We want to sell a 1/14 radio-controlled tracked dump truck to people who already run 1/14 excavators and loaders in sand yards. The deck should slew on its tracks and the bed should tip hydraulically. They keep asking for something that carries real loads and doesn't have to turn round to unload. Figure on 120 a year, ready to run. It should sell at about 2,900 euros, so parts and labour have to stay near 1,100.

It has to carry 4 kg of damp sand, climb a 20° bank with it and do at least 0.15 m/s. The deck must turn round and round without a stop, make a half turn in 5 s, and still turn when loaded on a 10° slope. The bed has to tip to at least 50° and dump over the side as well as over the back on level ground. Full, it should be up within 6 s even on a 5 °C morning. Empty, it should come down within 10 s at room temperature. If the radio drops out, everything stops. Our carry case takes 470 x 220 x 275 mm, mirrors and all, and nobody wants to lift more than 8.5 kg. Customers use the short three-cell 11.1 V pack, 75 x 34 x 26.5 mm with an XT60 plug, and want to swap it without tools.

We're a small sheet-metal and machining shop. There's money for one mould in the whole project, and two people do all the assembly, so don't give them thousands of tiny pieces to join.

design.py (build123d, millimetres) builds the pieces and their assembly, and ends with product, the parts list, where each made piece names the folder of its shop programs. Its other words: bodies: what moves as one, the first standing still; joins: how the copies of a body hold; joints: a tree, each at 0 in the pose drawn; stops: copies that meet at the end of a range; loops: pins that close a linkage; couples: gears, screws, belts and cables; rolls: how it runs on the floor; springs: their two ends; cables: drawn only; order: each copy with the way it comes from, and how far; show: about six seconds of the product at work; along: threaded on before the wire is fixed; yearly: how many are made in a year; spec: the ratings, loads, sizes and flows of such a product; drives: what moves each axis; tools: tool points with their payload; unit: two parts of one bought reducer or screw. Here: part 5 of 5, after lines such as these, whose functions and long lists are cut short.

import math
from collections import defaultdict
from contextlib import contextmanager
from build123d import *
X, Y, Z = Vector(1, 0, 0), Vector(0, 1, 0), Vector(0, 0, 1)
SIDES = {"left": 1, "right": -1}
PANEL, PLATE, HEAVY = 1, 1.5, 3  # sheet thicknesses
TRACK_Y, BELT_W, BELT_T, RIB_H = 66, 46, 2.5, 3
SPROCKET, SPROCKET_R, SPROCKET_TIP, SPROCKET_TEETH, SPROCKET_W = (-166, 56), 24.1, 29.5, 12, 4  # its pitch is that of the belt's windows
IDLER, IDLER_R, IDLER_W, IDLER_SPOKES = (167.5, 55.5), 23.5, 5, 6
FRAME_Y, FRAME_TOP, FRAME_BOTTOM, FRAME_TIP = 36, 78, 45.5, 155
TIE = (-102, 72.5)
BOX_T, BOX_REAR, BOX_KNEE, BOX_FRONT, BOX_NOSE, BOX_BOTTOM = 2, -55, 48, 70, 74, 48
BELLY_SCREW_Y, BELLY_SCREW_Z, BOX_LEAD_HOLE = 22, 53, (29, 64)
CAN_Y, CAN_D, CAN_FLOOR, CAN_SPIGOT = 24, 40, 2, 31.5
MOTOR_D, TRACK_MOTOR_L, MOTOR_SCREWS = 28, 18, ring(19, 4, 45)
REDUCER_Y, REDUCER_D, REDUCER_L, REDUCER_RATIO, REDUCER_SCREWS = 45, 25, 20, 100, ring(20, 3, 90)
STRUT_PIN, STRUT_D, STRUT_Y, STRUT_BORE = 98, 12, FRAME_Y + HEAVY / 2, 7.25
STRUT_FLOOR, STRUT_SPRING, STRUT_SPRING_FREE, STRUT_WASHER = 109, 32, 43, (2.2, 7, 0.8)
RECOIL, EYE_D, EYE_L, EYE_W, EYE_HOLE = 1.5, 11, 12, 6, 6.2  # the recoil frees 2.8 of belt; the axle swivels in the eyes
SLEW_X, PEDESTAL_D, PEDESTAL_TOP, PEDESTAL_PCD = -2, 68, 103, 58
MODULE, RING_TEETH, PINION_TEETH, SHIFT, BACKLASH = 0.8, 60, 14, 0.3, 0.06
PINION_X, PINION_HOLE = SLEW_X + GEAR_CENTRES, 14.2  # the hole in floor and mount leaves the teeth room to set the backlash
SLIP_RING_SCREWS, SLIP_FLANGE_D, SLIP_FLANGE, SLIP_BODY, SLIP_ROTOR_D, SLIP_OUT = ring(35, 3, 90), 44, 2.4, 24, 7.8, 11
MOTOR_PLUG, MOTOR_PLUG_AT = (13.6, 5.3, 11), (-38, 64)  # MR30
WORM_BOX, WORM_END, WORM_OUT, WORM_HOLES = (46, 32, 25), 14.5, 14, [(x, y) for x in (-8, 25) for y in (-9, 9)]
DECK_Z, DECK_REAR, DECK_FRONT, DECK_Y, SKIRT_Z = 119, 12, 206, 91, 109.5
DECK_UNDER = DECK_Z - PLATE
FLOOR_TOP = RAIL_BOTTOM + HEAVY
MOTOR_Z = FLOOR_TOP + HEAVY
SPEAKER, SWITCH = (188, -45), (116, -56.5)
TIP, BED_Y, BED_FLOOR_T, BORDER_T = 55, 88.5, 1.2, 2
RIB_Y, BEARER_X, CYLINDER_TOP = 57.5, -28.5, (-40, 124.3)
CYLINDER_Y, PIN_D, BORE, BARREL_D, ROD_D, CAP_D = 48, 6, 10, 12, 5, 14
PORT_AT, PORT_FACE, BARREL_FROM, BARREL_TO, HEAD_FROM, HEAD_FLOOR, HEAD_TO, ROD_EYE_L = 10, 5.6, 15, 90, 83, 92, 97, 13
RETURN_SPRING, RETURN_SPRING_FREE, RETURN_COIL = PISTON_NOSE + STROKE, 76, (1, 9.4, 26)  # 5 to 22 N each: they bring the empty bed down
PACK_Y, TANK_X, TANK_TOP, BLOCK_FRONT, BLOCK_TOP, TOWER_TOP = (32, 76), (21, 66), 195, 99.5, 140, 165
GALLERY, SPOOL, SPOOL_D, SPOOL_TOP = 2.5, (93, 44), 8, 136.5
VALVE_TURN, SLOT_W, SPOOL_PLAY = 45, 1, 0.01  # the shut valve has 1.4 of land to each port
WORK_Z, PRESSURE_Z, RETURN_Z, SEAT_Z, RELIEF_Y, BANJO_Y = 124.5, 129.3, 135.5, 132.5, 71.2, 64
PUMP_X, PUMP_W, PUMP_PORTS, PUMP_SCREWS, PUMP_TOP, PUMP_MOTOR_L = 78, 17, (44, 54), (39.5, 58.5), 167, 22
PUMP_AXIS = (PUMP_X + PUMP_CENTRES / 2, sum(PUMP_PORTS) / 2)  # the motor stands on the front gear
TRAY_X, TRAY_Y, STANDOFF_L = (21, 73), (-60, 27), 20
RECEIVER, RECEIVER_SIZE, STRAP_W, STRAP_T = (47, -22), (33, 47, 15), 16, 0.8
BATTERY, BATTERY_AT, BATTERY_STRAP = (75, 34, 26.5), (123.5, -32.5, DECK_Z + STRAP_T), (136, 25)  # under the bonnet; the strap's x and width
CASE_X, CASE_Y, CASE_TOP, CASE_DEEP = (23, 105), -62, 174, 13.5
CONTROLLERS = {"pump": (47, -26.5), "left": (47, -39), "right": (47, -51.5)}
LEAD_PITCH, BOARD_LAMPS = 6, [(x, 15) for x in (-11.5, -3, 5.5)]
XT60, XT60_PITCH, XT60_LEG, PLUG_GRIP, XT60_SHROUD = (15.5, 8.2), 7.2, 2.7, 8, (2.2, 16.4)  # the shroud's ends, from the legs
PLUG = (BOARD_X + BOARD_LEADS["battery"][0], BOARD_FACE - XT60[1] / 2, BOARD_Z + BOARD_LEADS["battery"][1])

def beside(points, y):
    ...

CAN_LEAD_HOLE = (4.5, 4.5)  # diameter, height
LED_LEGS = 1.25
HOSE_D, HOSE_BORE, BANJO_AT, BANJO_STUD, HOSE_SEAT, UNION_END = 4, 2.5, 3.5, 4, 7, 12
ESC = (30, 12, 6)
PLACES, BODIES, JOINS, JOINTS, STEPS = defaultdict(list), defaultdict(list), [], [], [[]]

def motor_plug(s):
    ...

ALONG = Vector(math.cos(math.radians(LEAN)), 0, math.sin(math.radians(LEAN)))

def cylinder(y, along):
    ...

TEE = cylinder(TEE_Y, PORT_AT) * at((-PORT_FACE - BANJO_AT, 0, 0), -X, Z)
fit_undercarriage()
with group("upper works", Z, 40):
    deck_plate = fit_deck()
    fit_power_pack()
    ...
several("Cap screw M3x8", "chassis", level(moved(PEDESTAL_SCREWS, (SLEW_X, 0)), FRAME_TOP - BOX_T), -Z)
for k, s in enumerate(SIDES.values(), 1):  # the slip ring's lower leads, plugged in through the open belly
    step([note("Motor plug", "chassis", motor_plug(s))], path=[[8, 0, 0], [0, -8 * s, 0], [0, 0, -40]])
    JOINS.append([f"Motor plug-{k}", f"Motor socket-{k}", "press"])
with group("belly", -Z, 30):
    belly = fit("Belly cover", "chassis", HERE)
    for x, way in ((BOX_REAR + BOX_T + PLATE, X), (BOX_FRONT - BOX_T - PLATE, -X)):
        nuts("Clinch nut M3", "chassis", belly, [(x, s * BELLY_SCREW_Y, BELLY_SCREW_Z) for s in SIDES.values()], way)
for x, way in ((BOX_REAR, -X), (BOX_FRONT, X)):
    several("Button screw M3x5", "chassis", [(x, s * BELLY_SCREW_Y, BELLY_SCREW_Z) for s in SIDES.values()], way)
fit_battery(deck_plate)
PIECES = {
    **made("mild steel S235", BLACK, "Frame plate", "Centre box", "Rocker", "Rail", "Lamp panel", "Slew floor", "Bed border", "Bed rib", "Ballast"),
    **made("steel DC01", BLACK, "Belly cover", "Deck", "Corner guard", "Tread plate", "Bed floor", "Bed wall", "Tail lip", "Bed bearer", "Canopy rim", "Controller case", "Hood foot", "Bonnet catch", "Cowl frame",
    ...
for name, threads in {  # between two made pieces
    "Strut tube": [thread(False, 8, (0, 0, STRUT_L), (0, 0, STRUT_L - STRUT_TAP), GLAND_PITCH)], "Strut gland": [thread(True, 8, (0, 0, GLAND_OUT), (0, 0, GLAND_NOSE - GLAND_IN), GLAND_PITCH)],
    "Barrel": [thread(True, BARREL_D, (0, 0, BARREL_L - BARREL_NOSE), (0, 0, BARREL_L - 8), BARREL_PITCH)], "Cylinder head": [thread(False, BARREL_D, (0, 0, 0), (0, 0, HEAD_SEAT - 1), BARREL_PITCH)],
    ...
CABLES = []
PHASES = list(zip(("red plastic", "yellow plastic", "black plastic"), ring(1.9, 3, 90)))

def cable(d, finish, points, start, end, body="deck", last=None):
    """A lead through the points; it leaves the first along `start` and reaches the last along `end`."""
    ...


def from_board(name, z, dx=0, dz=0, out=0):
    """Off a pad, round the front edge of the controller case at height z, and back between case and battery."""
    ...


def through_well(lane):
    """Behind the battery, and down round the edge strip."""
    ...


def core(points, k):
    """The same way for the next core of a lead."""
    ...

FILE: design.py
def wire_lamps(name, z, out, way, colours):
    """Three cores from a plug of the board: one to each string of lamps, and the return that they share."""
    for k, (finish, lamps) in enumerate([*colours.items(), ("black plastic", sorted(sum(colours.values(), []), key=lambda lamp: (lamp.position.X, lamp.position.Y)))], -1):
        legs = [(lamp * Pos(-LED_LEGS if k > 0 else LED_LEGS, 0, -3.7)).position for lamp in lamps]
        backs = [(lamp * Pos(-LED_LEGS if k > 0 else LED_LEGS, 0, -7.5 - k)).position for lamp in lamps]
        cable(0.8, finish, from_board(name, z - 0.8 * k, 2 * k, 0, out) + way(k) + [backs[0], legs[0]], -Y, legs[0] - backs[0])
        for i in range(1, len(lamps)):
            cable(0.8, finish, [legs[i - 1], backs[i - 1] + (backs[i] - backs[i - 1]) / 8, backs[i] + (backs[i - 1] - backs[i]) / 8, legs[i]], backs[i - 1] - legs[i - 1], legs[i] - backs[i])


ESC_Z, SLIP_TOP, SLIP_FOOT = DECK_Z + ESC[2] / 2, FRAME_TOP + SLIP_OUT, FRAME_TOP - SLIP_BODY
RECEIVER_FACE, RECEIVER_Z = RECEIVER[0] + RECEIVER_SIZE[0] / 2, DECK_Z + STANDOFF_L + PLATE + RECEIVER_SIZE[2] / 2
for side, s in SIDES.items():
    esc_x, esc_y = CONTROLLERS[side]
    for k, (finish, (a, b)) in enumerate(PHASES):
        lower = [*[(SPROCKET[0] + x, CAN_Y + CAN_LEAD_HOLE[1], SPROCKET[1]) for x in (12.5, 22, 27)], (TIE[0] - 12, 33.7, TIE[1] + 2), (TIE[0] + 8, 34, TIE[1] + 3),
                 *[(BOX_REAR + x, *BOX_LEAD_HOLE) for x in (-9, 0, 5)]]
        cup, tail = ((motor_plug(s) * Pos(4 * k - 4, 0, z)).position for z in (0, MOTOR_PLUG[2] + 5))
        cable(1.4, finish, [(x, s * (y + a), z + b) for x, y, z in lower] + [cup], X, X, "chassis")
        cable(1.4, finish, [tail, (SLEW_X - 9 + 3 * k, s * 27, 57 + 2 * k), (SLEW_X - 2 + 2 * k, s * 17, 51.5), (SLEW_X - 2 + 2 * k, s * 7, 49), (SLEW_X - 2 + 2 * k, s * 2, SLIP_FOOT)], X, Z, "chassis")
        x, y = SLEW_X - 2.2 + 1.7 * k, s * 1.1
        cable(1.4, finish, [(x, y, SLIP_TOP), (x, y, FLOOR_TOP), (x - 1, -9, 115 + s), (x + 4, -26 - 2 * (1 - s), 118 + s), (14, esc_y + 7 - 2 * k, 124), (esc_x - ESC[0] / 2, esc_y + 5 - 2 * k, ESC_Z)], Z, X)
for k, (name, (x, y)) in enumerate(CONTROLLERS.items()):
    for j, (finish, dz) in enumerate((("red plastic", LEAD_PITCH / 2), ("black plastic", -LEAD_PITCH / 2))):
        cable(2.2, finish, from_board(name, 141.6 - 4.4 * k - 2.2 * j, 0, -dz) + [(77, (y + CASE_Y) / 2 + 9 - j, 134 - 3 * k - 2 * j), (x + ESC[0] / 2, y + 3 - 2.2 * j, ESC_Z)], -Y, -X)
    cable(1.1, "white plastic", [(RECEIVER_FACE, RECEIVER[1] - 11 - 3 * k, RECEIVER_Z - 3), (77, RECEIVER[1] - 11 - 3 * k, 141), (74, y + 3, 125), (x + ESC[0] / 2, y + 5, ESC_Z)], X, -X)
for finish, (a, b) in PHASES:
    x, y = CONTROLLERS["pump"]
    cable(1.4, finish, [(x + 8 + 2 * a, y + b, DECK_Z + ESC[2]), (70 + a, y + b, 134), (80 + a, -14, 141 + b), (82 + a, 18, 162 + b), (PUMP_AXIS[0] + 2 * a, PUMP_AXIS[1] - MOTOR_D / 2 + 0.3, PUMP_TOP - 1.2)], Z, Y)
for finish, s in (("red plastic", 1), ("black plastic", -1)):
    z, nose = PLUG[2] - XT60_PITCH / 2 * s, BATTERY_AT[0] + BATTERY[0] / 2
    cable(3, finish, [(nose, -42, z - 22), (nose + 9, -52, z - 21), (nose - 1, -66, z - 15), (138, PLUG[1], z - 2), (PLUG[0] + XT60_SHROUD[1] + PLUG_GRIP, PLUG[1], z)], X, -X)
    cable(1.2, finish, from_board("slew", 128.2 - 0.6 * s, s) + [(82.5, -45, 128 - 0.6 * s), (83, -16, 128 - s), (95, 8 * s - 3, 126), (PINION_X + WORM_BOX[0] - WORM_END + 39, 8 * s, MOTOR_Z + WORM_BOX[2] / 2)], -Y, -X)
    cable(0.8, finish, from_board("switch", 126.1 - 0.4 * s, s) + through_well(0.5 + s / 2) + [(100, -45, 107 - s), (SWITCH[0] + 2.4 * s, SWITCH[1] + 1, DECK_UNDER - 12)], -Y, -Y)
    cable(0.8, finish, from_board("speaker", 124.4 - 0.4 * s, s) + through_well(2.5 + s / 2) + [(90, -30 + s, 112), (SPEAKER[0] - 25, SPEAKER[1] + 3 * s, 110), (SPEAKER[0] - 9, SPEAKER[1] + 3 * s, DECK_UNDER - 2.6)], -Y, Z)
cable(1.2, "white plastic", from_board("receiver", 128.6, out=1.5) + [(79, -50, 136), (75, -43, RECEIVER_Z - 2), (RECEIVER_FACE, RECEIVER[1] - 20, RECEIVER_Z)], -Y, -X)  # flat, four cores
cable(1.1, "red plastic", [(RECEIVER_FACE, RECEIVER[1] + 15, RECEIVER_Z), (84, 3, RECEIVER_Z + 1), (SPOOL[0], 22, 157), (SPOOL[0], SPOOL[1] - 6.1, 159)], X, Y)  # flat, three cores
cable(1.1, "white plastic", [(RECEIVER_FACE, RECEIVER[1] - 21, RECEIVER_Z + 5), (74, -50, 150), (80, CASE_Y + 2.5, 156), (80, CASE_Y + 1, 162), (80, CASE_Y + 1, CASE_TOP)], X, Z)  # aerial, up the case toward the lid's grille
wire_lamps("tail", 122.2, 0, lambda k: through_well(6 + k) + core([(66, -31, 112), (-40, -33, 111), (-138, -33, 116), (-148, -34, 128)], k), {"red plastic": PLACES["Tail lamp, red"], "white plastic": PLACES["Tail lamp, white"]})
wire_lamps("cab", 126.5, 1.5, lambda k: core([(83, -48, 131), (83, -18, 132), (93, -9, 131), (102.5, -3, 131), (104.5, -5, 160), (112, -5, 216), (138, -3, 221)], k),
           {"white plastic": PLACES["LED, white"], "yellow plastic": PLACES["LED, amber"]})
cable(HOSE_D, "black plastic", [(BLOCK_FRONT + BANJO_AT, BANJO_Y - UNION_END, WORK_Z - 0.5), (102.5, 33, 123.5), (96, 20, 123), (82, 16.5, 120), (64, 19, 113), (28, 32, 111.5), (-44, 30, 111), (-78, 24, 102), (-108, -6, 101),
                                (TEE * Pos(UNION_END, 0, 0)).position], -Y, -ALONG, last="barrels")
WHEELS = [[body, copies[0]] for body, copies in BODIES.items() if body.endswith("wheel")]
COPY = {side: k + 1 for k, side in enumerate(SIDES)}

product = {
    "name": "RC crawler dumper 1/14 with slewing deck and hydraulic bed",
    "yearly": 120,
    "pieces": PIECES,
    "bodies": dict(BODIES),
    "joins": JOINS,
    "joints": JOINTS,
    "stops": [{"joint": "tip", "at": 0, "between": ["Bed bearer-1", "Rail-1"]}, {"joint": "tensioner", "at": -RECOIL, "between": ["Strut rod-1", "Strut gland-1"]},
              {"joint": "tensioner", "at": 0, "between": ["Large washer M2-1", "Strut gland-1"]}, {"joint": "hatch", "at": 0, "between": ["Hatch frame-1", "Magnet-1"]},
              {"joint": "door", "at": 0, "between": ["Cab door-1", "Magnet-5"]}],
    "loops": [{"between": [f"{side} rod", "bed"], "at": beside([CYLINDER_TOP], s * CYLINDER_Y)[0], "axis": [0, 1, 0]} for side, s in SIDES.items()],
    "couples": [{"follows": "pinion", "drive": "slew", "ratio": -RING_TEETH / PINION_TEETH, "between": ["Pinion-1", "Ring gear-1"]},
                *[{"follows": f"{side} motor", "drive": f"{side} sprocket", "ratio": REDUCER_RATIO, "between": [f"Reducer sun-{k}", f"Reducer output-{k}"], "unit": True} for side, k in COPY.items()],
                *[{"follows": f"{side} idler", "drive": f"{side} sprocket", "between": [f"Idler-{k}", f"Sprocket-{k}"], "belt": f"Belt-{k}"} for side, k in COPY.items()],
                *[{"follows": f"{side} roller", "drive": f"{side} sprocket", "between": [f"Top roller-{k}", f"Sprocket-{k}"], "belt": f"Belt-{k}"} for side, k in COPY.items()],
                *[{"follows": wheel, "drive": f"{side} sprocket", "between": [copy, f"Sprocket-{k}"], "belt": f"Belt-{k}"} for side, k in COPY.items() for wheel, copy in WHEELS if wheel.startswith(side)]],
    "rolls": {"along": [1, 0, 0], "wheels": []},  # it runs on its belts, which the sprockets drive
    "springs": [*[{"copy": f"Return spring-{COPY[side]}", "from": ["barrels", list(cylinder(s * CYLINDER_Y, HEAD_FLOOR).position)], "to": [f"{side} rod", list(cylinder(s * CYLINDER_Y, HEAD_FLOOR - RETURN_SPRING).position)]}
                  for side, s in SIDES.items()],
                *[{"copy": f"Strut spring-{COPY[side]}", "from": ["chassis", [STRUT_FLOOR, s * STRUT_Y, IDLER[1]]], "to": ["tensioner", [STRUT_FLOOR + STRUT_SPRING, s * STRUT_Y, IDLER[1]]]} for side, s in SIDES.items()]],
    "drives": [*[{"joint": f"{side} sprocket", "by": [f"Track motor stator-{k}", f"Track motor rotor-{k}"], "rated": 1, "peak": 2.5, "speed": 400} for side, k in COPY.items()],
               {"joint": "slew", "by": ["Slew motor-1", "Slew motor shaft-1"], "rated": 2, "peak": 3, "speed": 40},
               *[{"joint": f"{side} rod", "by": [f"Barrel-{k}", f"Piston-{k}"], "rated": 140, "peak": 157, "speed": 8} for side, k in COPY.items()],  # bore 10 at 2 MPa; one valve and one restrictor feed both, so they are one axis
               {"joint": "valve", "by": ["Servo case-1", "Servo output-1"], "rated": 0.06, "peak": 0.18, "speed": 500},
               {"joint": "pump", "by": ["Pump-1", "Pump rotor-1"], "rated": 0.04, "peak": 0.1, "speed": 20000}],
    "tools": [{"on": "Bed floor-1", "at": [-85, 0, 160], "payload_kg": 4}],  # an estimate: a bed of sand
    "cables": CABLES,
    "order": STEPS[0],
    "show": [{"light": True, "move": {"left sprocket": 360, "right sprocket": 360, "roll": round(math.pi * (2 * SPROCKET_R + BELT_T))}, "seconds": 1.5}, {"move": {"slew": 90}, "seconds": 1.5},
             {"move": {"valve": -VALVE_TURN}, "seconds": 0.2}, {"move": {"tip": TIP, "pump": 3600}, "seconds": 1.5}, {"move": {"valve": VALVE_TURN}, "seconds": 0.2}, {"move": {"tip": 0, "slew": 0}, "seconds": 1.5}],
    "spec": {"size": [410, 190, 250], "grams": 8400, "volts": 11.1, "loads": [{"in": "Oil tank-1", "bar": 0.1}, {"in": "Barrel-1", "bar": 20}],  # the tank breathes through its filler plug
             "flows": [{"of": "oil", "bar": 20, "in": [PUMP_X, PUMP_PORTS[1], BLOCK_TOP - 3], "out": [BLOCK_FRONT + BANJO_AT, BANJO_Y - HOSE_SEAT + 1, WORK_Z - 0.5], "open": {"valve": -VALVE_TURN}, "shut": {"valve": 0}, "bore": SLOT_W}]},  # 1.2 ml/s pass the restrictor
}
